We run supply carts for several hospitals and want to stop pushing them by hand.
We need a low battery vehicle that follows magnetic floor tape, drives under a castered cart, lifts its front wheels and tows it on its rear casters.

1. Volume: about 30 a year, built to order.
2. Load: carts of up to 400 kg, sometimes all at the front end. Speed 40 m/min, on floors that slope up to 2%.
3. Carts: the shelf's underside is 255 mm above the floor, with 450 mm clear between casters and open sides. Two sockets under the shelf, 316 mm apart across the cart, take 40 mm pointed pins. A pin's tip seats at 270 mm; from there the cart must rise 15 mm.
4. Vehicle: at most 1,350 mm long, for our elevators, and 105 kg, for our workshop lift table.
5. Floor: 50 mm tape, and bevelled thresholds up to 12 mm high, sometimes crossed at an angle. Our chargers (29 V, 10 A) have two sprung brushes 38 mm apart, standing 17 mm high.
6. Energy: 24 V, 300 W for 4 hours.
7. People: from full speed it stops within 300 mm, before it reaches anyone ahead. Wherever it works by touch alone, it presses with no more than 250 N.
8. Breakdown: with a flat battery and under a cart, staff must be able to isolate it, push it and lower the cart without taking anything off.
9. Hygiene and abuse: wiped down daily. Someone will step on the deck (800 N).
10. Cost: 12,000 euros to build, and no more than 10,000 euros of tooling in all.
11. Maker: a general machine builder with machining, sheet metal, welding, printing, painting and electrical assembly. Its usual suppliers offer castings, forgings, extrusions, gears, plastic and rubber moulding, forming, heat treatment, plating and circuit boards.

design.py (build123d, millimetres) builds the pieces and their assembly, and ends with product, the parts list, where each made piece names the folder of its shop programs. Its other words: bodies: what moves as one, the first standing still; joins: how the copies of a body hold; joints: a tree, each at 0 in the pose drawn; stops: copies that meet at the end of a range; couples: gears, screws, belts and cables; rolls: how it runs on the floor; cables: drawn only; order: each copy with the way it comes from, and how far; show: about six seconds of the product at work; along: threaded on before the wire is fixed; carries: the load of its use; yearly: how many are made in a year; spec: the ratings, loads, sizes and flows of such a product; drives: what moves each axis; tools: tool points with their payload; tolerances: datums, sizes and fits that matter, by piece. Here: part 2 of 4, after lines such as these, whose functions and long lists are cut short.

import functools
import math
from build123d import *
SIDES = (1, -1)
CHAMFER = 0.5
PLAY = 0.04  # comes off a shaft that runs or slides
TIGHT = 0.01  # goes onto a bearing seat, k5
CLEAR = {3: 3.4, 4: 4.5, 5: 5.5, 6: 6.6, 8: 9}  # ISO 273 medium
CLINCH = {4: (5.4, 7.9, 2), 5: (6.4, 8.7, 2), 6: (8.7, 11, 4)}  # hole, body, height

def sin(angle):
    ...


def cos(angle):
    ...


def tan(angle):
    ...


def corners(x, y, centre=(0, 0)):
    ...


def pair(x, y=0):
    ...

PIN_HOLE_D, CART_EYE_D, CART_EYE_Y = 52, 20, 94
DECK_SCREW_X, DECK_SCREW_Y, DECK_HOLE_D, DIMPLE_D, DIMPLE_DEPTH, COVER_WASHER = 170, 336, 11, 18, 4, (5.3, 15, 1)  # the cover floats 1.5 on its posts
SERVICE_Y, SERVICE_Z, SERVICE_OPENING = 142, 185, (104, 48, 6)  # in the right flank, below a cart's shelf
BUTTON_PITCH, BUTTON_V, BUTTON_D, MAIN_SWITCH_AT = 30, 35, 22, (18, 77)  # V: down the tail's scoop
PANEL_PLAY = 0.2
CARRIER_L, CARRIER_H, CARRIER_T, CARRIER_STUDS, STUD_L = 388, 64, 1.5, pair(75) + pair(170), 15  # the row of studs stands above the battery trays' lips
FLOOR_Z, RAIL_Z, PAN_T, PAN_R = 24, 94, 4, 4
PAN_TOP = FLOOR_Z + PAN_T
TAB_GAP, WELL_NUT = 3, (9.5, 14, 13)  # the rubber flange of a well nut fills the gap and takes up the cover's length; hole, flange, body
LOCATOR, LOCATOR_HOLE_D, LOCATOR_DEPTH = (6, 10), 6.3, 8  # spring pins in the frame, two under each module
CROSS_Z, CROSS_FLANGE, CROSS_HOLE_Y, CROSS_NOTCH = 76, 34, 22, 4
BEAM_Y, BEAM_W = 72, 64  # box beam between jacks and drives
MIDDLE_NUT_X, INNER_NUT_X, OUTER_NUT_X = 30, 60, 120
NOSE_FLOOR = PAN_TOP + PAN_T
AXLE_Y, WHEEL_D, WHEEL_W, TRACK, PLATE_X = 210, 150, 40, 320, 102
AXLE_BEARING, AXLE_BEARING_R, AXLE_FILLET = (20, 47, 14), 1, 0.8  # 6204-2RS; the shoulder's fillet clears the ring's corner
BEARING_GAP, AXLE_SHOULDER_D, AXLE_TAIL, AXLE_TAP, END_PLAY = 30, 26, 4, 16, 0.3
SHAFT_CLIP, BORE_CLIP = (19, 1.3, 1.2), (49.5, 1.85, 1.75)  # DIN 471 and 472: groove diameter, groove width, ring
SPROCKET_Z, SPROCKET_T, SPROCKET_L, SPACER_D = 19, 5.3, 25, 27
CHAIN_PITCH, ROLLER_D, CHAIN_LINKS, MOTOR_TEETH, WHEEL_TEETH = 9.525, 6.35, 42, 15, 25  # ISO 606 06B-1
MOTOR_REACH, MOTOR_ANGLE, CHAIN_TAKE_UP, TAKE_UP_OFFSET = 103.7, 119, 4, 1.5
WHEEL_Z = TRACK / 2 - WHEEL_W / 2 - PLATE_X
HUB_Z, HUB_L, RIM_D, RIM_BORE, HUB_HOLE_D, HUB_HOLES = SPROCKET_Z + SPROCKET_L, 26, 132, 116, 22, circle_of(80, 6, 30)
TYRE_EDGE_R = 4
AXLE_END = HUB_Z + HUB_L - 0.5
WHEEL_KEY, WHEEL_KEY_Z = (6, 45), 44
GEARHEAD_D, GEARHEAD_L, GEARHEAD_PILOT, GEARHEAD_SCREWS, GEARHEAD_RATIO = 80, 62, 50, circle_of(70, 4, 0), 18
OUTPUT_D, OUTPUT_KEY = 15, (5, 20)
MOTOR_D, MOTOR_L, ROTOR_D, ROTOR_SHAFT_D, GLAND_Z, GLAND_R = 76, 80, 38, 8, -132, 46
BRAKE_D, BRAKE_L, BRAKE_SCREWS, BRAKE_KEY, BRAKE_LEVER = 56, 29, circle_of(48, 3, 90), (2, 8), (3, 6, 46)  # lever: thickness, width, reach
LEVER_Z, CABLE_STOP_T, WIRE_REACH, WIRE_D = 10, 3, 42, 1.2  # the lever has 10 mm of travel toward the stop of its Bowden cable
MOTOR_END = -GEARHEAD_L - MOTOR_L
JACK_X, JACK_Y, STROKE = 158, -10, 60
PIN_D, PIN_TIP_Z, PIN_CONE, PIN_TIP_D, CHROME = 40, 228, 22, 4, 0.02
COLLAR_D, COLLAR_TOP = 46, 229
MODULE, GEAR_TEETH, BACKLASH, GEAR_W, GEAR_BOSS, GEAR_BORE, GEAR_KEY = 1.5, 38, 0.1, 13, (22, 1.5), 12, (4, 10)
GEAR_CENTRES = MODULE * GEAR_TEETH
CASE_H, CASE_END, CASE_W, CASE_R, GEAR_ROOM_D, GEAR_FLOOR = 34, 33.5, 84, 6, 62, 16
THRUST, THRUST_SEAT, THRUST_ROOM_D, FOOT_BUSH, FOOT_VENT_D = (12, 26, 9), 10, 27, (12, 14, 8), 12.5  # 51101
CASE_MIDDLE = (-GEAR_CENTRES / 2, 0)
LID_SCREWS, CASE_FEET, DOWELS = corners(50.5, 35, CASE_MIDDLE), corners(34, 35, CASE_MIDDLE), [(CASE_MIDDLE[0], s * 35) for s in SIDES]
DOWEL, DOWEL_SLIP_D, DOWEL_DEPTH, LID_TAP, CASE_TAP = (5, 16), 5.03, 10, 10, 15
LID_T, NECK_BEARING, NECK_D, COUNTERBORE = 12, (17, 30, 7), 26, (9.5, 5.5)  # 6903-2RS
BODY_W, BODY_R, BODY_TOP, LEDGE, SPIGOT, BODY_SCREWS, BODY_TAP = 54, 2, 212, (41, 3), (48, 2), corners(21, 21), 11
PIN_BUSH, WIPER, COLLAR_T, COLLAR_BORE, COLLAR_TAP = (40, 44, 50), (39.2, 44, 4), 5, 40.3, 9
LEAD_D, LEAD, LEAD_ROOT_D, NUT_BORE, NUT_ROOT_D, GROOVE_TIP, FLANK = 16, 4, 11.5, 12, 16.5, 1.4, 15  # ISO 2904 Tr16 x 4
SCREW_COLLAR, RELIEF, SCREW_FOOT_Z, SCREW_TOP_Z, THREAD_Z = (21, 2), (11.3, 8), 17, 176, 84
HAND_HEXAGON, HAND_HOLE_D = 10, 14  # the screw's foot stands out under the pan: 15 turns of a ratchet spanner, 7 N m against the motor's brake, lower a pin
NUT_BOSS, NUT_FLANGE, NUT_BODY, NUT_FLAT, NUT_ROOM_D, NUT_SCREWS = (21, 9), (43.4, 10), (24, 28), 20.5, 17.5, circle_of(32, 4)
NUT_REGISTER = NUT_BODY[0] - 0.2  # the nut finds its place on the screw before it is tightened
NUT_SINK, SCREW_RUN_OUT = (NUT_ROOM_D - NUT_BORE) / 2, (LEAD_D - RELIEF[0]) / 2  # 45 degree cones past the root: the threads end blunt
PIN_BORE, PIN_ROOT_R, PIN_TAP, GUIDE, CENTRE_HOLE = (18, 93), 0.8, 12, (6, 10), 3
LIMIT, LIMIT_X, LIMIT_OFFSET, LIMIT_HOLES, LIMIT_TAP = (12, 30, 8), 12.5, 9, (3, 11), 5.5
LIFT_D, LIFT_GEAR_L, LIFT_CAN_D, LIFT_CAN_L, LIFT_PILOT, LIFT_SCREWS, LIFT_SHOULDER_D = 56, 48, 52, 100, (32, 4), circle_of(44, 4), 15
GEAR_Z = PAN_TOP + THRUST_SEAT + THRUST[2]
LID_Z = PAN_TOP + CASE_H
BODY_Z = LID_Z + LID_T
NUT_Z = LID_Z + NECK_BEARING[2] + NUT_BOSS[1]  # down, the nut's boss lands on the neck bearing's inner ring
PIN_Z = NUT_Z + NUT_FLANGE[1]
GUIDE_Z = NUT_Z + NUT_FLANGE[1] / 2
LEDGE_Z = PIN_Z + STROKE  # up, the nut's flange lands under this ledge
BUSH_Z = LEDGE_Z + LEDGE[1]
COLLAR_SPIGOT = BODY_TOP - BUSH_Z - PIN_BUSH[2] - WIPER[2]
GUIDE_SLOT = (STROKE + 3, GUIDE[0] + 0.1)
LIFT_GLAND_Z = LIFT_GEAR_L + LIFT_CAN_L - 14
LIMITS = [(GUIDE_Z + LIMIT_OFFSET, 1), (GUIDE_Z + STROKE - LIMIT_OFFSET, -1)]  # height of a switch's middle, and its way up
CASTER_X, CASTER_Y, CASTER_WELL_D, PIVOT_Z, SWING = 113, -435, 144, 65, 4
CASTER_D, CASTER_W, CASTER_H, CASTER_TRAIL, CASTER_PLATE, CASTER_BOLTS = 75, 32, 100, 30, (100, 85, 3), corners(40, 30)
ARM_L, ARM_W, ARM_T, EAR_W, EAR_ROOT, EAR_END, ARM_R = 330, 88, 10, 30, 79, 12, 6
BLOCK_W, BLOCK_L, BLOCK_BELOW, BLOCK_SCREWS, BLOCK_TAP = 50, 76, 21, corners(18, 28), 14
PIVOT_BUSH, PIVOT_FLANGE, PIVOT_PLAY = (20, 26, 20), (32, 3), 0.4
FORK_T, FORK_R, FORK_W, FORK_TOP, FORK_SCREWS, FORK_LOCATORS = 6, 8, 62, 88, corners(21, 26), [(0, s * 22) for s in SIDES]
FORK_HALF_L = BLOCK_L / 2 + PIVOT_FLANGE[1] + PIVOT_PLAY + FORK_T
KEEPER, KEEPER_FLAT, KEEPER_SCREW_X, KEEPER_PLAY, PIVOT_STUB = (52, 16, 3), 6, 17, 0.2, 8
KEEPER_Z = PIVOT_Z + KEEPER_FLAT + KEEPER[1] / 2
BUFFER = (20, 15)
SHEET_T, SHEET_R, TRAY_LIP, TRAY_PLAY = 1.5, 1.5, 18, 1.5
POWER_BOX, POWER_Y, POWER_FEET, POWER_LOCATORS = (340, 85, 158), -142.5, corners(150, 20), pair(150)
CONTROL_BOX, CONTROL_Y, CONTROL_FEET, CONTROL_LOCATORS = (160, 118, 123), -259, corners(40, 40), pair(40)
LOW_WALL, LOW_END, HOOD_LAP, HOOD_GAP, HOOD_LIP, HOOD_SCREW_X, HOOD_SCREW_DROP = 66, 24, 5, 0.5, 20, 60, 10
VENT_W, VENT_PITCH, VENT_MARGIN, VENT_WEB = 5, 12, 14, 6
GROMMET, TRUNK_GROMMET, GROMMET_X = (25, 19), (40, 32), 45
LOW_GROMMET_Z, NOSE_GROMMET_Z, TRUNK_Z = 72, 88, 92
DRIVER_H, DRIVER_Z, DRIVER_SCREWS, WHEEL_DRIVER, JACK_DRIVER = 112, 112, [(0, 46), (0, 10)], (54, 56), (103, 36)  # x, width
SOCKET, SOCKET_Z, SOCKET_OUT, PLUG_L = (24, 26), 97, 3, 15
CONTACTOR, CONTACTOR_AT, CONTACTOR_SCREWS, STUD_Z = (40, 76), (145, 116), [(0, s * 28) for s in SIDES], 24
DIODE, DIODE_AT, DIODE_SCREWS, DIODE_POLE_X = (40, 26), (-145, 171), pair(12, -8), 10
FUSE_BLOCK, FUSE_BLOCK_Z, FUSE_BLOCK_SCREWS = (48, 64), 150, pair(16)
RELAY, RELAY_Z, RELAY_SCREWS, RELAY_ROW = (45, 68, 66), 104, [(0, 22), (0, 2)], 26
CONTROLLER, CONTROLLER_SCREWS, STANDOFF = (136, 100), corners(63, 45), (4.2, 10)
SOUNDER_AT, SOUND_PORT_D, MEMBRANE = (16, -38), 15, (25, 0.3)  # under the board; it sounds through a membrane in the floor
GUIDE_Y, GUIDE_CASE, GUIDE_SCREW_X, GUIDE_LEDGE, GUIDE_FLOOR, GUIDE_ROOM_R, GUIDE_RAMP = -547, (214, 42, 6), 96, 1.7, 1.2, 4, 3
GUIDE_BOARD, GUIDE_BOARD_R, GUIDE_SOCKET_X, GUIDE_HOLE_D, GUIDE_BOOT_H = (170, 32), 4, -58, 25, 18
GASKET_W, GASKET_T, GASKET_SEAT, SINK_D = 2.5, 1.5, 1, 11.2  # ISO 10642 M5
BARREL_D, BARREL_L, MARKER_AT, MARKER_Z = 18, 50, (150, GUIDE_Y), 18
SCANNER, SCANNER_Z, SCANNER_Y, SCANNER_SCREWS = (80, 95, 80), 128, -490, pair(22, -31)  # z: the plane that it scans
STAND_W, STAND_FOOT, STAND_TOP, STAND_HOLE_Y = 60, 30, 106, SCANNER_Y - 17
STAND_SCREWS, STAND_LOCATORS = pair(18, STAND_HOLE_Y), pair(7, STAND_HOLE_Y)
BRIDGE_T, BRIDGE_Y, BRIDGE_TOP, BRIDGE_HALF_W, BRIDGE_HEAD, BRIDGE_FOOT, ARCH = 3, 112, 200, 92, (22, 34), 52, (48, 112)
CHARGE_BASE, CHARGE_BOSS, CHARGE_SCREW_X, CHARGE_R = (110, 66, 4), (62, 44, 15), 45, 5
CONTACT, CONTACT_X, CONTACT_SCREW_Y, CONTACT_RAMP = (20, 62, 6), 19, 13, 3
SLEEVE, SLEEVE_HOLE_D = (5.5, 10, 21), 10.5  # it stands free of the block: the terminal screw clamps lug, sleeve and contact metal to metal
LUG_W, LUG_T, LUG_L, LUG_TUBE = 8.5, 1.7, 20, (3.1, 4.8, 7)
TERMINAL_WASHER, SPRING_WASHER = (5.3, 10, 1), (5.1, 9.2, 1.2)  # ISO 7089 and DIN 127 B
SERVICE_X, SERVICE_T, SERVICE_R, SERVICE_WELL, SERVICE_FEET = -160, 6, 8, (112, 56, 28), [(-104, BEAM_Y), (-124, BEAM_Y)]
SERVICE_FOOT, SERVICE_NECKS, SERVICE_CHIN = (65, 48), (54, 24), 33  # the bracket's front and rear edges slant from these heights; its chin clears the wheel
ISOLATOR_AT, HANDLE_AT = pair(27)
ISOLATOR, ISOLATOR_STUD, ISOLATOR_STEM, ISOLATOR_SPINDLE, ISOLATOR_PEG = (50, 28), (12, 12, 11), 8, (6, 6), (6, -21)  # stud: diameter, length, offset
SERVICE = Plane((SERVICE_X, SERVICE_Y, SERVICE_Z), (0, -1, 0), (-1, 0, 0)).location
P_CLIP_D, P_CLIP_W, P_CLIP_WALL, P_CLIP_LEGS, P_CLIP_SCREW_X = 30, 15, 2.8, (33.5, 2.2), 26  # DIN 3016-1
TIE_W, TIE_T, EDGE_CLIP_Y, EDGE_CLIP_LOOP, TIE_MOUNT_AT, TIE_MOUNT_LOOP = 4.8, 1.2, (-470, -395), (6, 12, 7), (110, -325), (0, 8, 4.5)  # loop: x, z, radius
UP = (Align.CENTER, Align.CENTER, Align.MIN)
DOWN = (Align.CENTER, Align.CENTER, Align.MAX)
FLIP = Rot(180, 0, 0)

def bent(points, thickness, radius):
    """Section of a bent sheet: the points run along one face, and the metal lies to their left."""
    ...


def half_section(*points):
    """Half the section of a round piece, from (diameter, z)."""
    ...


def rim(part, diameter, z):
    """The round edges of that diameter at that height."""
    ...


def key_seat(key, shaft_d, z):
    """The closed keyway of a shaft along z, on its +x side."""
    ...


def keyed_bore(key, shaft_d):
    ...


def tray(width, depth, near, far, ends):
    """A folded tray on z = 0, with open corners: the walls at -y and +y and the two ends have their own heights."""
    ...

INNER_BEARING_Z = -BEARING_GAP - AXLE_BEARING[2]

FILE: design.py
def make_axle():
    seat, tail, step = AXLE_BEARING[0] + TIGHT, INNER_BEARING_Z - AXLE_TAIL, AXLE_BEARING[2] + 1
    with BuildPart() as axle:
        revolve(half_section((0, tail), (seat, tail), (seat, -BEARING_GAP), (AXLE_SHOULDER_D, -BEARING_GAP), (AXLE_SHOULDER_D, 0), (seat, 0),
                             (seat, step), (AXLE_BEARING[0] - PLAY, step + 1), (AXLE_BEARING[0] - PLAY, AXLE_END), (0, AXLE_END)), Axis.Z)
        chamfer(rim(axle.part, seat, tail) + rim(axle.part, AXLE_BEARING[0] - PLAY, AXLE_END), CHAMFER)
        fillet(rim(axle.part, seat, 0) + rim(axle.part, seat, -BEARING_GAP), AXLE_FILLET)
        low = INNER_BEARING_Z - SHAFT_CLIP[1]
        revolve(half_section((SHAFT_CLIP[0], low), (AXLE_SHOULDER_D, low), (AXLE_SHOULDER_D, INNER_BEARING_Z), (SHAFT_CLIP[0], INNER_BEARING_Z)), Axis.Z, mode=Mode.SUBTRACT)
        add(key_seat(WHEEL_KEY, AXLE_BEARING[0], WHEEL_KEY_Z), mode=Mode.SUBTRACT)
        with Locations((0, 0, AXLE_END)):
            Hole(8 / 2, AXLE_TAP)
    return axle.part


def make_axle_spacer():
    with BuildPart() as spacer:
        Cylinder(SPACER_D / 2, SPROCKET_Z - AXLE_BEARING[2], align=UP)
        Hole((AXLE_BEARING[0] + 0.2) / 2)
        chamfer(spacer.edges().filter_by(GeomType.CIRCLE), CHAMFER)
    return spacer.part


# Jacks

GEAR_AXES = [(0, 0), (-GEAR_CENTRES, 0)]


def case_outline():
    with BuildSketch() as outline:
        with Locations(CASE_MIDDLE):
            RectangleRounded(GEAR_CENTRES + 2 * CASE_END, CASE_W, CASE_R)
    return outline.sketch


def make_jack_case():
    with BuildPart() as case:
        extrude(case_outline(), CASE_H)
        with BuildSketch(Plane.XY.offset(GEAR_FLOOR)):
            with Locations(CASE_MIDDLE):
                SlotCenterToCenter(GEAR_CENTRES, GEAR_ROOM_D)
        extrude(amount=CASE_H, mode=Mode.SUBTRACT)
        with Locations([(x, y, GEAR_FLOOR) for x, y in GEAR_AXES]):
            Hole(THRUST_ROOM_D / 2, GEAR_FLOOR - THRUST_SEAT)
        with Locations((0, 0, THRUST_SEAT)):
            CounterBoreHole(FOOT_VENT_D / 2, FOOT_BUSH[1] / 2, FOOT_BUSH[2])
        chamfer(rim(case.part, FOOT_BUSH[1], THRUST_SEAT), CHAMFER)
        with Locations((0, 0, CASE_H)):
            with Locations(LID_SCREWS):
                Hole(5 / 2, LID_TAP)
            with Locations(DOWELS):
                Hole(DOWEL[0] / 2, DOWEL_DEPTH + 1)
        with Locations([Pos(x, y) * FLIP for x, y in CASE_FEET]):
            Hole(6 / 2, CASE_TAP)
        with Locations([Pos(x, y) * FLIP for x, y in DOWELS]):
            Hole(LOCATOR_HOLE_D / 2, LOCATOR_DEPTH)
    return case.part


LID_COUNTERBORES = BODY_SCREWS + [(x - GEAR_CENTRES, y) for x, y in LIFT_SCREWS]


def make_jack_lid():
    with BuildPart() as lid:
        extrude(case_outline(), LID_T)
        with Locations(FLIP):
            CounterBoreHole(NECK_D / 2, NECK_BEARING[1] / 2, NECK_BEARING[2] + END_PLAY)
        with Locations((0, 0, LID_T)):
            Hole(SPIGOT[0] / 2, SPIGOT[1] + END_PLAY)
        with Locations(GEAR_AXES[1]):
            Hole(LIFT_PILOT[0] / 2)
        chamfer(rim(lid.part, NECK_BEARING[1], 0) + rim(lid.part, SPIGOT[0], LID_T) + rim(lid.part, LIFT_PILOT[0], LID_T), CHAMFER)
        with Locations([Pos(x, y) * FLIP for x, y in LID_COUNTERBORES]):
            CounterBoreHole(CLEAR[5] / 2, COUNTERBORE[0] / 2, COUNTERBORE[1])
        with Locations(LID_SCREWS):
            Hole(CLEAR[5] / 2)
        with Locations([Pos(x, y) * FLIP for x, y in DOWELS]):
            Hole(DOWEL_SLIP_D / 2, DOWEL[1] - DOWEL_DEPTH + 1)
    return lid.part


LIMIT_TAPS = [(s * LIMIT_X, z + way * v - BODY_Z) for s in SIDES for z, way in LIMITS for v in LIMIT_HOLES]


def make_jack_body():
    tall = BODY_TOP - BODY_Z
    with BuildPart() as body:
        with BuildSketch():
            RectangleRounded(BODY_W, BODY_W, BODY_R)
        extrude(amount=tall)
        Cylinder((SPIGOT[0] - PLAY) / 2, SPIGOT[1], align=DOWN)
        with Locations((0, 0, tall)):
            CounterBoreHole(LEDGE[0] / 2, PIN_BUSH[1] / 2, BODY_TOP - BUSH_Z)
            with Locations(BODY_SCREWS):
                Hole(4 / 2, COLLAR_TAP)
        chamfer(rim(body.part, PIN_BUSH[1], tall), CHAMFER)
        with Locations((0, 0, LEDGE_Z - BODY_Z)):  # room for the nut
            Cylinder(PIN_BUSH[1] / 2, tall, align=DOWN, mode=Mode.SUBTRACT)
        with Locations([Pos(x, y) * FLIP for x, y in BODY_SCREWS]):
            Hole(5 / 2, BODY_TAP)
        with BuildSketch(Plane.XZ):  # the guide screw runs here and keeps the pin from turning; it reaches neither end
            with Locations((0, GUIDE_Z - BODY_Z + STROKE / 2)):
                SlotCenterToCenter(*GUIDE_SLOT, rotation=90)
        extrude(amount=BODY_W, mode=Mode.SUBTRACT)
        with Locations(Plane.XZ.offset(BODY_W / 2)):
            with Locations(LIMIT_TAPS):
                Hole(3 / 2, LIMIT_TAP)
    return body.part


def make_wiper_collar():
    with BuildPart() as collar:
        with BuildSketch():
            RectangleRounded(BODY_W, BODY_W, BODY_R)
            with Locations(BODY_SCREWS):
                Circle(CLEAR[4] / 2, mode=Mode.SUBTRACT)
        extrude(amount=COLLAR_T)
        Cylinder(COLLAR_D / 2, COLLAR_TOP - BODY_TOP, align=UP)
        Cylinder((PIN_BUSH[1] - 0.2) / 2, COLLAR_SPIGOT, align=DOWN)
        Hole(COLLAR_BORE / 2)
        chamfer(collar.edges().group_by(Axis.Z)[-1], CHAMFER)
    return collar.part


PIN_GROUND_D = PIN_D - PLAY - 2 * CHROME


def make_jack_pin():
    tall = PIN_TIP_Z - PIN_Z
    with BuildPart() as pin:
        revolve(half_section((0, 0), (PIN_GROUND_D, 0), (PIN_GROUND_D, tall - PIN_CONE), (PIN_TIP_D, tall), (0, tall)), Axis.Z)
        with Locations(FLIP):
            CounterBoreHole(PIN_BORE[0] / 2, NUT_BODY[0] / 2, NUT_BODY[1] + 1, PIN_BORE[1])
        with Locations((0, 0, PIN_BORE[1])):  # the drill's point
            Cone(PIN_BORE[0] / 2, 0, PIN_BORE[0] / 2 * tan(20), align=UP, mode=Mode.SUBTRACT)
        chamfer(pin.edges().group_by(Axis.Z)[0], CHAMFER)
        fillet(rim(pin.part, NUT_BODY[0], NUT_BODY[1] + 1), PIN_ROOT_R)
        with Locations([Pos(x, y) * FLIP for x, y in NUT_SCREWS]):
            Hole(4 / 2, PIN_TAP)
    return pin.part


def thread_groove(root_d, open_d, z, turns):
    """The turns of a right-hand trapezoidal groove, from height z at +x."""
    wide = GROOVE_TIP / 2 + abs(open_d - root_d) / 2 * tan(FLANK)
    section = half_section((root_d, z - GROOVE_TIP / 2), (open_d, z - wide), (open_d, z + wide), (root_d, z + GROOVE_TIP / 2))
    with BuildPart() as turn:
        sweep(section, Edge.make_helix(LEAD, LEAD, root_d / 2, (0, 0, z)), is_frenet=True)
    return [Pos(0, 0, k * LEAD) * turn.part for k in range(turns)]


SCREW_PROFILE = [  # diameter and height above the floor
    (GEAR_BORE - PLAY - 2 * CHAMFER, SCREW_FOOT_Z), (GEAR_BORE - PLAY, SCREW_FOOT_Z + CHAMFER), (GEAR_BORE - PLAY, LID_Z - SCREW_COLLAR[1]),
    (SCREW_COLLAR[0], LID_Z - SCREW_COLLAR[1]), (SCREW_COLLAR[0], LID_Z), (NECK_BEARING[0] + TIGHT, LID_Z), (NECK_BEARING[0] + TIGHT, LID_Z + NECK_BEARING[2] + 1),
    (LEAD_D, LID_Z + NECK_BEARING[2] + 2), (LEAD_D, THREAD_Z - RELIEF[1]), (RELIEF[0], THREAD_Z - RELIEF[1]), (RELIEF[0], THREAD_Z),
    (LEAD_D, THREAD_Z + SCREW_RUN_OUT), (LEAD_D, SCREW_TOP_Z - 2.5), (LEAD_D - 5, SCREW_TOP_Z)]


def make_lead_screw():
    with BuildPart() as screw:
        revolve(half_section((0, SCREW_FOOT_Z), *SCREW_PROFILE, (2 * CENTRE_HOLE * tan(30), SCREW_TOP_Z), (0, SCREW_TOP_Z - CENTRE_HOLE)), Axis.Z)
        add(key_seat(GEAR_KEY, GEAR_BORE, GEAR_Z + GEAR_W / 2), mode=Mode.SUBTRACT)
        with BuildSketch(Plane.XY.offset(FLOOR_Z)):
            Circle(GEAR_BORE)
            RegularPolygon(HAND_HEXAGON / 2, 6, major_radius=False, mode=Mode.SUBTRACT)
        extrude(amount=SCREW_FOOT_Z - FLOOR_Z, mode=Mode.SUBTRACT)
        for turn in thread_groove(LEAD_ROOT_D, LEAD_D + 0.6, THREAD_Z - LEAD / 2, (SCREW_TOP_Z - THREAD_Z) // LEAD + 1):
            add(turn, mode=Mode.SUBTRACT)
    return screw.part


def make_lead_nut():
    tall = NUT_FLANGE[1] + NUT_BODY[1]
    with BuildPart() as nut:
        Cylinder(NUT_FLANGE[0] / 2, NUT_FLANGE[1], align=UP)
        Cylinder(NUT_REGISTER / 2, tall, align=UP)
        Cylinder(NUT_BOSS[0] / 2, NUT_BOSS[1], align=DOWN)
        chamfer(rim(nut.part, NUT_REGISTER, tall) + rim(nut.part, NUT_FLANGE[0], 0), CHAMFER)
        with Locations(FLIP * Pos(0, 0, NUT_BOSS[1])):
            CounterBoreHole(NUT_BORE / 2, NUT_ROOM_D / 2, NUT_BOSS[1] + NUT_FLANGE[1])
        with Locations(Pos(0, 0, NUT_FLANGE[1]), Pos(0, 0, tall) * FLIP):  # both mouths of the thread
            Cone(NUT_ROOM_D / 2, NUT_BORE / 2, NUT_SINK, align=UP, mode=Mode.SUBTRACT)
        with Locations(NUT_SCREWS):
            Hole(CLEAR[4] / 2)
        with Locations(Plane.XZ.offset(NUT_FLAT)):  # flat and thread for the guide screw
            Box(NUT_FLANGE[0], tall, 2, align=UP, mode=Mode.SUBTRACT)
            with Locations((0, GUIDE_Z - NUT_Z)):
                Hole(5 / 2, NUT_FLAT - 5)
        for turn in thread_groove(NUT_ROOT_D, NUT_BORE - 0.6, THREAD_Z - NUT_Z, NUT_BODY[1] // LEAD + 2):
            add(turn, mode=Mode.SUBTRACT)
    return nut.part


def gear_tooth():
    """One involute tooth on +x, with the root fillets that the hob leaves."""
    pitch_r = MODULE * GEAR_TEETH / 2
    base_r, root_r, tip_r = pitch_r * cos(20), pitch_r - 1.25 * MODULE, pitch_r + MODULE

    def flank(r, s, spread=0):
        pressure = math.acos(base_r / max(r, base_r))
        half = (math.pi * MODULE / 2 - BACKLASH) / (2 * pitch_r) + tan(20) - math.radians(20) - math.tan(pressure) + pressure + spread / r
        return (r * math.cos(half), s * r * math.sin(half))

    form_r = pitch_r - 0.8 * MODULE
    with BuildSketch() as tooth:
        with BuildLine():
            for s in SIDES:
                ThreePointArc(flank(root_r - 0.01, s, 0.3 * MODULE), flank(root_r + 0.14 * MODULE, s, 0.07 * MODULE), flank(form_r, s))
                ThreePointArc(flank(form_r, s), flank(pitch_r, s), flank(tip_r, s))
            ThreePointArc(flank(tip_r, 1), (tip_r, 0), flank(tip_r, -1))
            Polyline(flank(root_r - 0.01, 1, 0.3 * MODULE), (root_r - MODULE, 0), flank(root_r - 0.01, -1, 0.3 * MODULE))
        make_face()
    return tooth.sketch


def make_jack_gear():
    tooth = gear_tooth()
    with BuildPart() as gear:
        with BuildSketch(Plane.XY.offset(GEAR_BOSS[1])):
            Circle(MODULE * (GEAR_TEETH / 2 - 1.25))
            with PolarLocations(0, GEAR_TEETH):
                add(tooth)
        extrude(amount=GEAR_W - GEAR_BOSS[1])
        Cylinder(GEAR_BOSS[0] / 2, GEAR_W, align=UP)
        Hole(GEAR_BORE / 2)
        chamfer(rim(gear.part, GEAR_BORE, GEAR_W), CHAMFER)
        extrude(keyed_bore(GEAR_KEY, GEAR_BORE), GEAR_W, mode=Mode.SUBTRACT)
    return gear.part


# Swing arm

ARM_BOLTS = [(s * CASTER_X + x, y) for s in SIDES for x, y in CASTER_BOLTS]


def make_swing_arm():
    ear = -DECK_SCREW_Y - CASTER_Y + EAR_END
    with BuildPart() as arm:
        with BuildSketch() as outline:
            half = [(ARM_L / 2, -ARM_W / 2), (ARM_L / 2, ARM_W / 2), (OUTER_NUT_X + EAR_W / 2, ear), (OUTER_NUT_X - EAR_W / 2, ear), (ARM_L / 2 - EAR_ROOT, ARM_W / 2)]
            Polygon(*half, *[(-x, y) for x, y in half[::-1]], align=None)  # with two ears that land on the buffers
            fillet(outline.vertices(), ARM_R)
            with Locations(ARM_BOLTS):
                Circle(CLEAR[8] / 2, mode=Mode.SUBTRACT)
            with Locations(BLOCK_SCREWS):
                Circle(CLEAR[6] / 2, mode=Mode.SUBTRACT)
        extrude(amount=ARM_T)
    return arm.part


PIVOT_BLOCK_TAPS = [Pos(x, CASTER_H - PIVOT_Z, z) * Rot(-90, 0, 0) for x, z in BLOCK_SCREWS]


def make_pivot_block():
    """The pivot runs along z, and the arm lies on the face at +y."""
    with BuildPart() as block:
        with Locations((0, -BLOCK_BELOW)):
            Box(BLOCK_W, CASTER_H - PIVOT_Z + BLOCK_BELOW, BLOCK_L, align=(Align.CENTER, Align.MIN, Align.CENTER))
        Hole(PIVOT_BUSH[1] / 2)
        chamfer(block.edges().filter_by(GeomType.CIRCLE), CHAMFER)
        with Locations(PIVOT_BLOCK_TAPS):
            Hole(6 / 2, BLOCK_TAP)
    return block.part


def make_pivot_bracket():
    tall = FORK_TOP - NOSE_FLOOR
    with BuildPart() as bracket:
        extrude(Plane.YZ * bent([(-FORK_HALF_L, tall), (-FORK_HALF_L, 0), (FORK_HALF_L, 0), (FORK_HALF_L, tall)], FORK_T, FORK_R), FORK_W / 2, both=True)
        fillet(bracket.edges().filter_by(Axis.Y).group_by(Axis.Z)[-1], 4)
        with Locations(Pos(0, 0, PIVOT_Z - NOSE_FLOOR) * Rot(90, 0, 0)):
            Hole(PIVOT_BUSH[0] / 2)
        with Locations([Pos(x, FORK_HALF_L, KEEPER_Z - NOSE_FLOOR) * Rot(-90, 0, 0) for x, _ in pair(KEEPER_SCREW_X)]):
            Hole(5 / 2, FORK_T)
        with Locations(FORK_SCREWS):
            Hole(6 / 2)
        with Locations(FORK_LOCATORS):
            Hole(LOCATOR_HOLE_D / 2)
    return bracket.part


def make_pivot_pin():
    with BuildPart() as pin:
        with Locations((0, 0, -FORK_HALF_L - 1)):
            Cylinder((PIVOT_BUSH[0] - PLAY) / 2, 2 * FORK_HALF_L + 1 + PIVOT_STUB, align=UP)
        chamfer(pin.edges().filter_by(GeomType.CIRCLE), 2 * CHAMFER)
        with Locations((0, KEEPER_FLAT - KEEPER_PLAY, FORK_HALF_L - KEEPER_PLAY)):
            Box(PIVOT_BUSH[0], PIVOT_BUSH[0], KEEPER[2] + 2 * KEEPER_PLAY, align=(Align.CENTER, Align.MIN, Align.MIN), mode=Mode.SUBTRACT)
    return pin.part


def make_keeper_plate():
    with BuildPart() as keeper:
        with BuildSketch():
            RectangleRounded(*KEEPER[:2], 2)
            with Locations(pair(KEEPER_SCREW_X)):
                Circle(CLEAR[5] / 2, mode=Mode.SUBTRACT)
        extrude(amount=KEEPER[2])
    return keeper.part


# Boxes, brackets and charge contacts

LOW_GROMMETS = [(k * GROMMET_X, LOW_GROMMET_Z) for k in (-1, 0, 1)]
WHEEL_DRIVERS, JACK_DRIVERS, CONTACTORS = pair(WHEEL_DRIVER[0], DRIVER_Z), pair(JACK_DRIVER[0], DRIVER_Z), pair(*CONTACTOR_AT)
POWER_SOCKETS = [(x, SOCKET_Z) for x, _ in WHEEL_DRIVERS + JACK_DRIVERS]
POWER_SCREWS = [(x + u, z + v) for places, screws in ((WHEEL_DRIVERS + JACK_DRIVERS, DRIVER_SCREWS), (CONTACTORS, CONTACTOR_SCREWS), ([(0, FUSE_BLOCK_Z)], FUSE_BLOCK_SCREWS),
                                                      ([DIODE_AT], DIODE_SCREWS)) for x, z in places for u, v in screws]
CONTROL_SCREWS = [(u, RELAY_Z + v) for u, v in RELAY_SCREWS]


def hood_screws(size):
    """On the outside of a box's tall wall, pointing out."""
    return [Pos(s * HOOD_SCREW_X, size[1] / 2, size[2] - HOOD_SCREW_DROP) * Rot(-90, 0, 0) for s in SIDES]


def box_chassis(size, floor_holes, wall_holes, windows=()):
    with BuildPart() as chassis:
        add(tray(size[0], size[1], LOW_WALL, size[2], LOW_END))
        with BuildSketch():
            for places, diameter in floor_holes:
                with Locations(places):
                    Circle(diameter / 2)
        extrude(amount=SHEET_T, mode=Mode.SUBTRACT)
        with BuildSketch(Plane((0, 0, -PAN_TOP), (1, 0, 0), (0, -1, 0))):
            with Locations(LOW_GROMMETS):
                Circle(GROMMET[0] / 2)
        extrude(amount=size[1], mode=Mode.SUBTRACT)
        with BuildSketch(Plane((0, 0, -PAN_TOP), (1, 0, 0), (0, -1, 0))):
            for places, diameter in wall_holes:
                with Locations(places):
                    Circle(diameter / 2)
            for place in windows:
                with Locations(place):
                    RectangleRounded(SOCKET[0] + 2, SOCKET[1] + 2, 2)
        extrude(amount=-size[1], mode=Mode.SUBTRACT)
        with Locations(hood_screws(size)):
            Hole(CLINCH[4][0] / 2, SHEET_T)
    return chassis.part


def box_hood(size):
    """Drawn on its back: top, two ends, the wall that meets the chassis's low one, and a lip for the screws."""
    top, vent_l = size[2] + HOOD_GAP + SHEET_T, (size[1] - VENT_WEB) / 2 - VENT_MARGIN
    with BuildPart() as hood:
        add(tray(size[0] + 2 * (HOOD_GAP + SHEET_T), size[1] + HOOD_GAP + 2 * SHEET_T, top - LOW_WALL + HOOD_LAP, HOOD_LIP, top - 2 * SHEET_T - 1))
        with BuildSketch():  # vents
            with GridLocations(VENT_PITCH, vent_l + VENT_WEB, (size[0] - 2 * VENT_MARGIN) // VENT_PITCH, 2):
                SlotOverall(vent_l, VENT_W, rotation=90)
        extrude(amount=SHEET_T, mode=Mode.SUBTRACT)
        with Locations([hood_place(size).inverse() * place for place in hood_screws(size)]):
            Cylinder(CLEAR[4] / 2, 3 * SHEET_T, mode=Mode.SUBTRACT)
    return hood.part


def hood_place(size):
    return Pos(0, -HOOD_GAP / 2, size[2] + HOOD_GAP + SHEET_T) * Rot(0, 180, 0)


def make_power_box():
    floor = [(POWER_FEET, CLINCH[5][0]), (POWER_LOCATORS, LOCATOR_HOLE_D)]
    return box_chassis(POWER_BOX, floor, [(POWER_SCREWS, CLEAR[4]), ([(0, TRUNK_Z)], TRUNK_GROMMET[0])], POWER_SOCKETS)


def make_power_hood():
    return box_hood(POWER_BOX)


def make_control_box():
    floor = [(CONTROL_FEET, CLINCH[5][0]), (CONTROL_LOCATORS, LOCATOR_HOLE_D), (CONTROLLER_SCREWS, STANDOFF[0]), ([(-SOUNDER_AT[0], -SOUNDER_AT[1])], SOUND_PORT_D)]
    return box_chassis(CONTROL_BOX, floor, [(CONTROL_SCREWS, CLEAR[4]), (pair(GROMMET_X, NOSE_GROMMET_Z), GROMMET[0])])


def make_control_hood():
    return box_hood(CONTROL_BOX)


def make_sensor_stand():
    """Carries the obstacle sensor, whose back lies at y = 0."""
    with BuildPart() as stand:
        extrude(Plane.YZ * bent([(-STAND_FOOT, 0), (PAN_T, 0), (PAN_T, STAND_TOP - NOSE_FLOOR)], PAN_T, PAN_R), STAND_W / 2, both=True)
        fillet(stand.edges().filter_by(Axis.Y).group_by(Axis.Z)[-1], 5)
        for places, diameter in ((STAND_SCREWS, CLINCH[5][0]), (STAND_LOCATORS, LOCATOR_HOLE_D)):
            with Locations([(x, y - SCANNER_Y, PAN_T) for x, y in places]):
                Hole(diameter / 2)
        with Locations([Pos(x, 0, SCANNER_Z + v - NOSE_FLOOR) * Rot(90, 0, 0) for x, v in SCANNER_SCREWS]):
            Hole(CLEAR[5] / 2)
    return stand.part


def make_sensor_bridge():
    """Holds the cart sensor under the deck and straddles the cables; its back lies at y = 0."""
    tall, arch = BRIDGE_TOP - CROSS_Z, ARCH[1] - CROSS_Z
    with BuildPart() as bridge:
        extrude(Plane.YZ * bent([(-BRIDGE_FOOT, 0), (0, 0), (0, tall), (-BRIDGE_HEAD[1], tall)], BRIDGE_T, BRIDGE_T), BRIDGE_HALF_W, both=True)
        with BuildSketch(Plane.XZ) as outline:
            half = [(ARCH[0], arch), (ARCH[0], -1), (BRIDGE_HALF_W, -1), (BRIDGE_HALF_W, arch + 10), (BRIDGE_HEAD[0], tall - 20), (BRIDGE_HEAD[0], tall + 1)]
            Polygon(*half, *[(-x, z) for x, z in half[::-1]], align=None)
            fillet([v for v in outline.vertices() if 0 < v.Y < tall], 6)
        extrude(amount=2 * BRIDGE_FOOT, both=True, mode=Mode.INTERSECT)
        with Locations([(x, y, BRIDGE_T) for x, y in pair(INNER_NUT_X, BEAM_Y - BRIDGE_Y)]):
            Hole(CLEAR[6] / 2, BRIDGE_T)
        with Locations((0, CART_EYE_Y - BRIDGE_Y, tall)):
            Hole((BARREL_D + 0.5) / 2, BRIDGE_T)
    return bridge.part

def make_service_bracket():
    """Stands on the jack beam and reaches back over the wheel; its outer face lies at x = 0, with the middle of the well above the origin."""
    (long, wide), middle = SERVICE_FOOT, SERVICE_Z - CROSS_Z
    front, back = BEAM_Y - SERVICE_Y - wide / 2, BEAM_Y - SERVICE_Y + wide / 2
    half, low, high = SERVICE_WELL[0] / 2, middle - SERVICE_WELL[1] / 2, middle + SERVICE_WELL[1] / 2
    with BuildPart() as bracket:
        extrude(Plane.XZ * bent([(0, high + 1), (0, 0), (long, 0)], SERVICE_T, SERVICE_R), SERVICE_WELL[0], both=True)
        with BuildSketch(Plane.YZ) as outline:
            Polygon((front, -1), (back, -1), (back, SERVICE_NECKS[1]), (half - SERVICE_CHIN, low), (half, low), (half, high), (-half, high), (front, SERVICE_NECKS[0]), align=None)
            fillet([v for v in outline.vertices() if v.Y > 0], 6)
        extrude(amount=long, mode=Mode.INTERSECT)
        fillet(bracket.edges().filter_by(Axis.Z).group_by(Axis.X)[-1], 6)
        with Locations([(x - SERVICE_X, y - SERVICE_Y, SERVICE_T) for x, y in SERVICE_FEET]):
            Hole(CLEAR[6] / 2)
        with Locations(Pos(-SERVICE_X, -SERVICE_Y, -CROSS_Z) * SERVICE):
            with Locations(ISOLATOR_AT, HANDLE_AT):
                Hole((BUTTON_D + PANEL_PLAY) / 2, SERVICE_T)
            with Locations((ISOLATOR_AT[0], ISOLATOR_PEG[1])):
                Hole((ISOLATOR_PEG[0] + PANEL_PLAY) / 2, SERVICE_T)
    return bracket.part


def make_service_well():
    """Closes the room behind the flank's opening; the nuts of isolator and brake release clamp it to its bracket."""
    wide, tall, deep = SERVICE_WELL
    with BuildPart() as well:
        add(tray(wide, tall, deep, deep, deep))
        with Locations(ISOLATOR_AT, HANDLE_AT):
            Hole((BUTTON_D + PANEL_PLAY) / 2)
    return well.part


GUIDE_ROOM = (GUIDE_BOARD[0] + 2, GUIDE_BOARD[1] + 2)
GUIDE_RECESSES = [  # length, width, corner radius, floor: the gasket's seat, the board's room, and the well between the ledges that it is bonded to
    (GUIDE_ROOM[0] + 2 * GASKET_W, GUIDE_ROOM[1] + 2 * GASKET_W, GUIDE_ROOM_R + 0.5 + GASKET_W, GUIDE_CASE[2] - GASKET_SEAT),
    (*GUIDE_ROOM, GUIDE_ROOM_R + 0.5, GUIDE_LEDGE),
    (GUIDE_BOARD[0] - 12, GUIDE_ROOM[1], GUIDE_ROOM_R + 0.5, GUIDE_FLOOR)]


def make_guide_sensor_case():
    with BuildPart() as case:
        with BuildSketch():
            RectangleRounded(*GUIDE_CASE[:2], 6)
        extrude(amount=GUIDE_CASE[2])
        chamfer(case.edges().group_by(Axis.Z)[0], GUIDE_RAMP)
        for *outline, floor in GUIDE_RECESSES:
            with BuildSketch(Plane.XY.offset(floor)):
                RectangleRounded(*outline)
            extrude(amount=GUIDE_CASE[2], mode=Mode.SUBTRACT)
        with Locations([Pos(x, y) * FLIP for x, y in pair(GUIDE_SCREW_X)]):
            CounterSinkHole(CLEAR[5] / 2, SINK_D / 2, counter_sink_angle=90)
    return case.part


def make_guide_sensor_gasket():
    """Drawn free: the pan squeezes it by a third."""
    with BuildPart() as gasket:
        with BuildSketch():
            RectangleRounded(*GUIDE_RECESSES[0][:3])
            RectangleRounded(*GUIDE_RECESSES[1][:3], mode=Mode.SUBTRACT)
        extrude(amount=GASKET_T)
    return gasket.part


CONTACT_SCREWS = corners(CONTACT_X, CONTACT_SCREW_Y)


def make_charge_block():
    with BuildPart() as block:
        for width, length, height in (CHARGE_BASE, CHARGE_BOSS):
            with BuildSketch():
                RectangleRounded(width, length, CHARGE_R)
            extrude(amount=height)
        with Locations(CONTACT_SCREWS + pair(CHARGE_SCREW_X)):
            Hole(CLEAR[5] / 2)
        with Locations(pair(CONTACT_X)):
            Hole(SLEEVE_HOLE_D / 2)
    return block.part


def make_charge_contact():
    """Its face is on top; ramps at both ends lead the charger's brushes on."""
    with BuildPart() as contact:
        Box(*CONTACT, align=UP)
        chamfer(contact.edges().filter_by(Axis.X).group_by(Axis.Z)[-1], CONTACT_RAMP)
        with GridLocations(0, CONTACT_SCREW_Y, 1, 3):  # the terminal screw, between two that hold it to the block
            Hole(5 / 2)
    return contact.part


def make_terminal_sleeve():
    bore, outside, length = SLEEVE
    with BuildPart() as sleeve:
        Cylinder(outside / 2, length, align=UP)
        chamfer(sleeve.edges().filter_by(GeomType.CIRCLE), CHAMFER / 2)
        Hole(bore / 2)
    return sleeve.part


# Standard parts

@functools.cache
def make_cap_screw(d, length):  # ISO 4762
    head, key = {3: (5.5, 2.5), 4: (7, 3), 5: (8.5, 4), 6: (10, 5)}[d]
    with BuildPart() as screw:
        revolve(half_section((0, -length), (0.8 * d, -length), (d, 0.1 * d - length), (d, 0), (head, 0), (head, 0.9 * d), (0.9 * head, d), (0, d)), Axis.Z)
        with BuildSketch(Plane.XY.offset(d)):
            RegularPolygon(key / 2, 6, major_radius=False)
        extrude(amount=-0.55 * d, mode=Mode.SUBTRACT)
    return screw.part


@functools.cache
def make_button_screw(d, length):  # ISO 7380
    head, key = {3: (5.7, 2), 4: (7.6, 2.5), 5: (9.5, 3), 6: (10.5, 4), 8: (14, 5)}[d]
    tall = 0.55 * d
    with BuildPart() as screw:
        with BuildSketch(Plane.XZ):
            with BuildLine():
                Polyline((0.7 * key, tall), (0, tall), (0, -length), (0.4 * d, -length), (d / 2, 0.1 * d - length), (d / 2, 0), (head / 2, 0), (head / 2, 0.15 * tall))
                RadiusArc((0.7 * key, tall), (head / 2, 0.15 * tall), 0.6 * head)
            make_face()
        revolve(axis=Axis.Z)
        with BuildSketch(Plane.XY.offset(tall)):
            RegularPolygon(key / 2, 6, major_radius=False)
        extrude(amount=-0.6 * tall, mode=Mode.SUBTRACT)
    return screw.part


@functools.cache
def make_hexagon_bolt(length):  # ISO 4017 M8
    with BuildPart() as bolt:
        with BuildSketch():
            RegularPolygon(13 / 2, 6, major_radius=False)
        extrude(amount=5.3)
        Cylinder(8 / 2, length, align=DOWN)
    return bolt.part


@functools.cache
def make_countersunk_screw():  # ISO 10642 M5 x 12
    with BuildPart() as screw:
        revolve(half_section((0, -12), (4, -12), (5, -11.5), (5, (5 - SINK_D) / 2), (SINK_D, 0), (0, 0)), Axis.Z)
        with BuildSketch():
            RegularPolygon(3 / 2, 6, major_radius=False)
        extrude(amount=-1.9, mode=Mode.SUBTRACT)
    return screw.part


@functools.cache
def make_locating_pin():  # ISO 8752, drawn closed to its hole
    with BuildPart() as pin:
        Cylinder(LOCATOR[0] / 2, LOCATOR[1], align=UP)
        chamfer(pin.edges().filter_by(GeomType.CIRCLE), CHAMFER)
        Hole(3.6 / 2)
        Box(LOCATOR[0], 0.4, LOCATOR[1], align=(Align.MIN, Align.CENTER, Align.MIN), mode=Mode.SUBTRACT)
    return pin.part


@functools.cache
def make_well_nut():
    """Its flange lies on z = 0; the screw has swelled it behind the tab."""
    hole, flange, length = WELL_NUT
    with BuildPart() as nut:
        revolve(half_section((5, TAB_GAP), (flange, TAB_GAP), (flange, 0), (hole, 0), (hole, -PAN_T), (hole + 2, -PAN_T), (hole, -PAN_T - 3), (hole, -length), (5, -length)), Axis.Z)
    return nut.part


def make_membrane():
    with BuildPart() as membrane:
        Cylinder(MEMBRANE[0] / 2, MEMBRANE[1], align=DOWN)
    return membrane.part


def make_cable_boot():
    """A sleeve grommet in the pan, whose top is z = 0; it closes round the cable above the plug."""
    hole = GUIDE_HOLE_D
    with BuildPart() as boot:
        revolve(half_section((hole - 3, -PAN_T - 1), (hole + 2, -PAN_T - 1), (hole + 2, -PAN_T), (hole, -PAN_T), (hole, 0), (hole + 4, 0), (hole + 4, 2), (hole, 2), (hole, 6),
                             (8, GUIDE_BOOT_H - 4), (8, GUIDE_BOOT_H), (5, GUIDE_BOOT_H), (5, GUIDE_BOOT_H - 5), (hole - 3, 5)), Axis.Z)
    return boot.part


@functools.cache
def make_tapping_screw():  # 2.9 x 9.5
    with BuildPart() as screw:
        revolve(half_section((0, -9.5), (0.6, -9.5), (2.9, -7.2), (2.9, 0), (5.5, 0), (5.5, 1.4), (3.6, 2.4), (0, 2.4)), Axis.Z)
    return screw.part


@functools.cache
def make_guide_screw():  # ISO 7379 shoulder screw 6 x 10, M5
    shoulder = GUIDE[0] - PLAY
    with BuildPart() as screw:
        revolve(half_section((0, -9.5), (5, -9.5), (5, 0), (shoulder, 0), (shoulder, GUIDE[1]), (10, GUIDE[1]), (10, GUIDE[1] + 4.5), (0, GUIDE[1] + 4.5)), Axis.Z)
        with BuildSketch(Plane.XY.offset(GUIDE[1] + 4.5)):
            RegularPolygon(3 / 2, 6, major_radius=False)
        extrude(amount=-2.5, mode=Mode.SUBTRACT)
    return screw.part


@functools.cache
def make_nut(d, across, height):
    with BuildPart() as nut:
        with BuildSketch():
            RegularPolygon(across / 2, 6, major_radius=False, rotation=30)
            Circle(d / 2, mode=Mode.SUBTRACT)
        extrude(amount=height)
    return nut.part


@functools.cache
def make_ring(bore, outside, height):
    """A washer, plain bush, standoff or bearing ring, on z = 0."""
    with BuildPart() as ring:
        Cylinder(outside / 2, height, align=UP)
        Hole(bore / 2)
    return ring.part


@functools.cache
def make_clinch_nut(d):
    hole, body, height = CLINCH[d]
    with BuildPart() as nut:
        revolve(half_section((d, -0.9), (hole, -0.9), (hole, 0), (body, 0), (body, height), (d, height)), Axis.Z)
    return nut.part


def ball_track(bore, outside, width, play=0):
    """The ring that the balls of a deep-groove bearing sweep."""
    with BuildPart() as track:
        with Locations((0, 0, width / 2)):
            Torus((bore + outside) / 4, 0.14 * (outside - bore) + play)
    return track.part


@functools.cache
def make_inner_ring(bore, outside, width, corner=0.3):
    with BuildPart() as ring:
        add(make_ring(bore, bore + 0.32 * (outside - bore), width))
        fillet(ring.edges().filter_by(GeomType.CIRCLE).group_by(SortBy.RADIUS)[0], corner)
        add(ball_track(bore, outside, width, 0.05), mode=Mode.SUBTRACT)
    return ring.part


@functools.cache
def make_outer_ring(bore, outside, width):
    """With its balls and both seals."""
    with BuildPart() as ring:
        add(make_ring(bore + 0.34 * (outside - bore), outside, width))
        chamfer(ring.edges().filter_by(GeomType.CIRCLE).group_by(SortBy.RADIUS)[-1], 0.3)
        with Locations((0, 0, 0), (0, 0, width)):
            Cylinder((bore + 0.72 * (outside - bore)) / 2, 0.6, mode=Mode.SUBTRACT)
        add(ball_track(bore, outside, width))
    return ring.part


@functools.cache
def make_thrust_race():
    """The housing washer of a 51101, with the caged balls on it."""
    with BuildPart() as race:
        add(make_ring(THRUST[0] + 1, THRUST[1], 2.7))
        with Locations((0, 0, 2.7)):
            add(make_ring(THRUST[0] + 3, THRUST[1] - 3, THRUST[2] - 2 * 2.7))
    return race.part


@functools.cache
def make_pivot_bush():
    bore, outside, length = PIVOT_BUSH
    flange, thick = PIVOT_FLANGE
    with BuildPart() as bush:
        revolve(half_section((bore, thick - length), (outside, thick - length), (outside, 0), (flange, 0), (flange, thick), (bore, thick)), Axis.Z)
    return bush.part


@functools.cache
def make_circlip(groove, free, lug, thickness):
    """Sprung into its groove; free is the diameter of its other edge."""
    with BuildPart() as clip:
        with BuildSketch():
            Circle(max(groove, free) / 2)
            Circle(min(groove, free) / 2, mode=Mode.SUBTRACT)
            with Locations([Rot(0, 0, s * 15) * Pos(0, -free / 2) for s in SIDES]):
                Circle(lug / 2)
                Circle(lug / 4, mode=Mode.SUBTRACT)
            Rectangle(0.08 * groove, groove, align=(Align.CENTER, Align.MAX), mode=Mode.SUBTRACT)
        extrude(amount=thickness)
    return clip.part


@functools.cache
def make_key(width, length):  # DIN 6885 A
    with BuildPart() as key:
        with BuildSketch():
            SlotOverall(length, width)
        extrude(amount=width)
    return key.part


@functools.cache
def make_dowel():
    with BuildPart() as dowel:
        Cylinder(DOWEL[0] / 2, DOWEL[1], align=UP)
        chamfer(dowel.edges().filter_by(GeomType.CIRCLE), CHAMFER)
    return dowel.part


@functools.cache
def make_grommet(hole, bore, sheet=SHEET_T):
    with BuildPart() as grommet:
        revolve(half_section((bore, 2), (hole + 5, 2), (hole + 5, 0), (hole, 0), (hole, -sheet), (hole + 2, -sheet), (hole, -sheet - 2), (bore, -sheet - 2)), Axis.Z)
    return grommet.part


@functools.cache
def make_buffer():
    with BuildPart() as buffer:
        Cylinder(BUFFER[0] / 2, BUFFER[1], align=UP)
        Cylinder(6 / 2, 18, align=DOWN)
    return buffer.part


@functools.cache
def make_lock_nut(d):  # ISO 10511
    across, height, crown, top = {5: (8, 4.7, 7.5, 6.2), 8: (13, 6.8, 12.2, 9.2)}[d]
    with BuildPart() as nut:
        add(make_nut(d, across, height))
        add(make_ring(d, crown, top))
    return nut.part


@functools.cache
def make_clinch_stud():  # M5; its head lies flush in the sheet, at z = 0
    with BuildPart() as stud:
        Cylinder(5 / 2, STUD_L, align=UP)
        chamfer(stud.edges().group_by(Axis.Z)[-1], CHAMFER)
    return stud.part


@functools.cache
def make_lug():
    """Its palm lies on z = 0, and the wire leaves along +x."""
    bore, tube, barrel = LUG_TUBE
    end = LUG_L - LUG_W / 2
    with BuildPart() as lug:
        with BuildSketch():
            SlotCenterPoint((LUG_W / 4, 0), (0, 0), LUG_W)
            Circle(TERMINAL_WASHER[0] / 2, mode=Mode.SUBTRACT)
        extrude(amount=LUG_T)
        with Locations(Pos(end, 0, tube / 2) * Rot(0, -90, 0)):
            Cylinder(tube / 2, barrel + 2, align=UP)
            Cylinder(bore / 2, barrel, align=UP, mode=Mode.SUBTRACT)
    return lug.part


def make_p_clip():  # band and rubber lining as one
    outside = P_CLIP_D / 2 + P_CLIP_WALL
    with BuildPart() as clip:
        with BuildSketch(Plane.XZ):
            Rectangle(*P_CLIP_LEGS, align=(Align.MIN, Align.MIN))
            with Locations((0, outside)):
                Circle(outside)
                Circle(P_CLIP_D / 2, mode=Mode.SUBTRACT)
        extrude(amount=P_CLIP_W / 2, both=True)
        with Locations((P_CLIP_SCREW_X, 0, P_CLIP_LEGS[1])):
            Hole(6.4 / 2, P_CLIP_LEGS[1])
    return clip.part


def with_tie(foot, loop):
    """A foot with a cable tie drawn closed on it; the cables run along y."""
    with BuildPart() as fixing:
        add(foot)
        with Locations(Pos(loop[0], 0, loop[1]) * Rot(90, 0, 0)):
            Cylinder(loop[2] + TIE_T, TIE_W)
            Hole(loop[2])
    return fixing.part


@functools.cache
def make_edge_clip():
    """Pushed onto a sheet's edge at z = 0."""
    with BuildPart() as foot:
        Box(PAN_T + 4, 12, 9, align=DOWN)
        Box(PAN_T, 12, 9, align=DOWN, mode=Mode.SUBTRACT)
        with Locations((2, 0)):
            Box(PAN_T + 8, 12, 4.5, align=UP)
    return with_tie(foot.part, EDGE_CLIP_LOOP)


@functools.cache
def make_tie_mount():
    with BuildPart() as foot:
        Box(19, 19, 3, align=UP)
    return with_tie(foot.part, TIE_MOUNT_LOOP)


# Wheels, chain drive, casters and motors as sold

def make_wheel_hub():
    low = HUB_Z - WHEEL_Z
    high = low + HUB_L
    with BuildPart() as hub:
        revolve(half_section((AXLE_BEARING[0], low), (RIM_BORE, low), (RIM_BORE, 0), (RIM_D, 0), (RIM_D, WHEEL_W), (RIM_BORE, WHEEL_W),
                             (RIM_BORE, high), (AXLE_BEARING[0], high)), Axis.Z)
        chamfer(rim(hub.part, AXLE_BEARING[0], low) + rim(hub.part, RIM_BORE, 0) + rim(hub.part, RIM_BORE, WHEEL_W), CHAMFER)
        extrude(keyed_bore(WHEEL_KEY, AXLE_BEARING[0]), WHEEL_W, mode=Mode.SUBTRACT)
        with Locations(HUB_HOLES):
            Hole(HUB_HOLE_D / 2)
    return hub.part


def make_tyre():
    with BuildPart() as tyre:
        Cylinder(WHEEL_D / 2, WHEEL_W, align=UP)
        fillet(tyre.edges().filter_by(GeomType.CIRCLE), TYRE_EDGE_R)
        Hole(RIM_D / 2)
    return tyre.part


def pitch_radius(teeth):
    return CHAIN_PITCH / 2 / sin(180 / teeth)


@functools.cache
def make_sprocket(teeth, hub, bore, key):
    """The hub points along +z; a tooth gap and the keyway lie on +x."""
    pitch_r, seat = pitch_radius(teeth), 0.52 * ROLLER_D
    with BuildSketch() as gap:
        with Locations((pitch_r, 0)):
            Circle(seat)
            Polygon((-0.5 * seat, -0.86 * seat), (3, -1.5 * seat), (3, 1.5 * seat), (-0.5 * seat, 0.86 * seat), align=None)
    with BuildPart() as sprocket:
        with BuildSketch():
            Circle(pitch_r + 2)
            with PolarLocations(0, teeth):
                add(gap.sketch, mode=Mode.SUBTRACT)
        extrude(amount=SPROCKET_T)
        Cylinder(hub / 2, SPROCKET_L, align=UP)
        extrude(keyed_bore(key, bore), SPROCKET_L, mode=Mode.SUBTRACT)
    return sprocket.part


CHAIN_LEAN = math.degrees(math.asin((pitch_radius(WHEEL_TEETH) - pitch_radius(MOTOR_TEETH)) / MOTOR_REACH))
CHAIN_RUN = MOTOR_REACH * cos(CHAIN_LEAN) / CHAIN_PITCH  # in pitches
WHEEL_PHASE = MOTOR_ANGLE + 90 - CHAIN_LEAN
OUTPUT_PHASE = WHEEL_PHASE - (math.ceil(CHAIN_RUN) - CHAIN_RUN) * 360 / MOTOR_TEETH


def chain_pins():
    """Clockwise round both sprockets: the wheel's at the origin, the motor's on +x."""
    big, small, up = pitch_radius(WHEEL_TEETH), pitch_radius(MOTOR_TEETH), Vector(0, 1)
    motor, wrap = Vector(MOTOR_REACH, 0), MOTOR_TEETH * (0.5 - CHAIN_LEAN / 180)
    for k in range(CHAIN_LINKS):
        if k < CHAIN_RUN:
            yield Vector(k * CHAIN_PITCH, big).rotate(Axis.Z, -CHAIN_LEAN)
        elif k < CHAIN_RUN + wrap:
            yield motor + (up * small).rotate(Axis.Z, -CHAIN_LEAN - (k - CHAIN_RUN) * 360 / MOTOR_TEETH)
        elif k < 2 * CHAIN_RUN + wrap:
            yield motor + Vector((CHAIN_RUN + wrap - k) * CHAIN_PITCH, -small).rotate(Axis.Z, CHAIN_LEAN)
        else:
            yield (up * big).rotate(Axis.Z, (CHAIN_LINKS - k) * 360 / WHEEL_TEETH - CHAIN_LEAN)


@functools.cache
def make_chain():
    pins = list(chain_pins())
    links = [Location((p + q) / 2, (0, 0, math.degrees(math.atan2(q.Y - p.Y, q.X - p.X)))) for p, q in zip(pins, pins[1:] + pins[:1])]
    with BuildPart() as chain:
        with Locations(pins):
            Cylinder(ROLLER_D / 2, 10)
            Cylinder(3.3 / 2, 13.5)
        for places, z, thick in ((links[::2], 2.9, 1.3), (links[1::2], 4.3, 1.1)):  # inner and outer plates
            with BuildSketch(Plane.XY.offset(z), Plane.XY.offset(-z - thick)):
                with Locations(places):
                    SlotCenterToCenter(CHAIN_PITCH, 8.2)
            extrude(amount=thick)
    return chain.part


@functools.cache
def make_drive_gearhead():
    with BuildPart() as gearhead:
        Cylinder(GEARHEAD_D / 2, GEARHEAD_L, align=DOWN)
        Cylinder(GEARHEAD_PILOT / 2, 3, align=UP)
        chamfer(gearhead.edges().filter_by(GeomType.CIRCLE).group_by(SortBy.RADIUS)[-1], 1)
        for z in (-16, -46):  # joints of flange, ring gear and motor adapter
            revolve(half_section((GEARHEAD_D - 1, z), (GEARHEAD_D, z - 0.5), (GEARHEAD_D, z + 0.5)), Axis.Z, mode=Mode.SUBTRACT)
        Hole(20.1 / 2)
        with Locations(GEARHEAD_SCREWS):
            Hole(6 / 2, 12)
    return gearhead.part


@functools.cache
def make_drive_shaft():
    end = SPROCKET_Z + SPROCKET_L - 0.5
    with BuildPart() as shaft:
        revolve(half_section((0, -40), (20, -40), (20, SPROCKET_Z), (OUTPUT_D, SPROCKET_Z), (OUTPUT_D, end - 0.5), (OUTPUT_D - 1, end), (0, end)), Axis.Z)
        add(key_seat(OUTPUT_KEY, OUTPUT_D, SPROCKET_Z + SPROCKET_L / 2), mode=Mode.SUBTRACT)
        with Locations((0, 0, end)):
            Hole(5 / 2, 12)
    return shaft.part


@functools.cache
def make_drive_motor():
    with BuildPart() as motor:
        with Locations((0, 0, -GEARHEAD_L)):
            Cylinder(MOTOR_D / 2, MOTOR_L, align=DOWN)
        for z in range(14, 56, 8):  # cooling ribs
            top = -GEARHEAD_L - z
            revolve(half_section((MOTOR_D - 6, top), (MOTOR_D, top), (MOTOR_D, top - 4), (MOTOR_D - 6, top - 4)), Axis.Z, mode=Mode.SUBTRACT)
        with Locations(Pos(0, 0, GLAND_Z) * Rot(90, 0, 0)):
            Cylinder(7, GLAND_R, align=UP)
        with Locations((0, 0, -GEARHEAD_L - 10)):
            Cylinder(ROTOR_D / 2 + 0.5, MOTOR_L - 24, align=DOWN, mode=Mode.SUBTRACT)
        Hole((ROTOR_SHAFT_D + 0.1) / 2)
        with Locations([Pos(0, 0, MOTOR_END) * Rot(0, 180, 0) * Pos(x, y) for x, y in BRAKE_SCREWS]):
            Hole(3 / 2, 9)
    return motor.part


@functools.cache
def make_drive_rotor():
    with BuildPart() as rotor:
        with Locations((0, 0, -40.5)):
            Cylinder(ROTOR_SHAFT_D / 2, -40.5 - MOTOR_END + 16, align=DOWN)
        with Locations((0, 0, -GEARHEAD_L - 11)):
            Cylinder(ROTOR_D / 2, MOTOR_L - 26, align=DOWN)
        add(key_seat(BRAKE_KEY, ROTOR_SHAFT_D, MOTOR_END - 5), mode=Mode.SUBTRACT)
    return rotor.part


@functools.cache
def make_brake_coil():
    """Coil, armature, sleeves, the release lever and its cable stop, on z = 0 against the motor."""
    thick, wide, reach = BRAKE_LEVER
    with BuildPart() as coil:
        with BuildSketch(Plane.XY.offset(LEVER_Z)):
            Circle(BRAKE_D / 2 + thick)
            Rectangle(2 * BRAKE_D, BRAKE_D, align=(Align.CENTER, Align.MAX), mode=Mode.SUBTRACT)
            Rectangle(2 * wide, reach, align=(Align.CENTER, Align.MIN))
        extrude(amount=wide)
        with Locations((0, 0, BRAKE_L)):
            Box(2 * wide, reach, CABLE_STOP_T, align=(Align.CENTER, Align.MIN, Align.MAX))
        with Locations((0, WIRE_REACH)):
            Hole(WIRE_D)
        with Locations((0, 0, 5)):
            Cylinder(BRAKE_D / 2, BRAKE_L - 5, align=UP)
        revolve(half_section((BRAKE_D - 6, 8), (BRAKE_D, 8), (BRAKE_D, 8.5), (BRAKE_D - 6, 8.5)), Axis.Z, mode=Mode.SUBTRACT)
        with Locations(BRAKE_SCREWS):
            Cylinder(5.5 / 2, 6, align=UP)
            Hole(3.2 / 2)
        Hole(15 / 2)
    return coil.part


@functools.cache
def make_brake_disc():
    with BuildPart() as disc:
        with Locations((0, 0, 0.1)):
            Cylinder(40 / 2, 4.8, align=UP)
            Cylinder(14 / 2, 10, align=UP)
        extrude(keyed_bore(BRAKE_KEY, ROTOR_SHAFT_D), BRAKE_L, mode=Mode.SUBTRACT)
    return disc.part


@functools.cache
def make_jack_motor():
    """Gearbox, motor, brake and encoder, standing on the gearbox's face."""
    with BuildPart() as motor:
        Cylinder(LIFT_D / 2, LIFT_GEAR_L, align=UP)
        Cylinder(LIFT_CAN_D / 2, LIFT_GEAR_L + LIFT_CAN_L, align=UP)
        chamfer(motor.edges().group_by(Axis.Z)[-1], 2)
        cap = LIFT_GLAND_Z - 16
        revolve(half_section((LIFT_CAN_D - 2, cap), (LIFT_CAN_D, cap - 1), (LIFT_CAN_D, cap + 1)), Axis.Z, mode=Mode.SUBTRACT)
        Cylinder((LIFT_PILOT[0] - PLAY) / 2, LIFT_PILOT[1], align=DOWN)
        with Locations(Pos(0, 0, LIFT_GLAND_Z) * Rot(90, 0, 0)):
            Cylinder(5, LIFT_D / 2, align=UP)
        Cylinder((LIFT_SHOULDER_D + 0.1) / 2, 42, mode=Mode.SUBTRACT)
        with Locations([Pos(x, y) * FLIP for x, y in LIFT_SCREWS]):
            Hole(5 / 2, 11)
    return motor.part


@functools.cache
def make_jack_motor_shaft():
    step, end = GEAR_Z + GEAR_W - BODY_Z, GEAR_Z + END_PLAY - BODY_Z
    with BuildPart() as shaft:
        revolve(half_section((0, 20), (LIFT_SHOULDER_D, 20), (LIFT_SHOULDER_D, step), (GEAR_BORE, step), (GEAR_BORE, end), (0, end)), Axis.Z)
        add(key_seat(GEAR_KEY, GEAR_BORE, step - GEAR_W / 2), mode=Mode.SUBTRACT)
        with Locations(Pos(0, 0, end) * FLIP):
            Hole(4 / 2, 10)
    return shaft.part


@functools.cache
def make_caster_plate():
    with BuildPart() as plate:
        with BuildSketch():
            RectangleRounded(*CASTER_PLATE[:2], 6)
            with Locations(CASTER_BOLTS):
                Circle(CLEAR[8] / 2, mode=Mode.SUBTRACT)
        extrude(amount=-CASTER_PLATE[2])
        revolve(half_section((0, -3), (48, -3), (60, -7.5), (14, -7.5), (14, -16.2), (20, -16.2), (14, -19), (0, -19)), Axis.Z)  # upper race and king pin
    return plate.part


CASTER_AXLE = (0, CASTER_TRAIL, CASTER_D / 2 - CASTER_H)
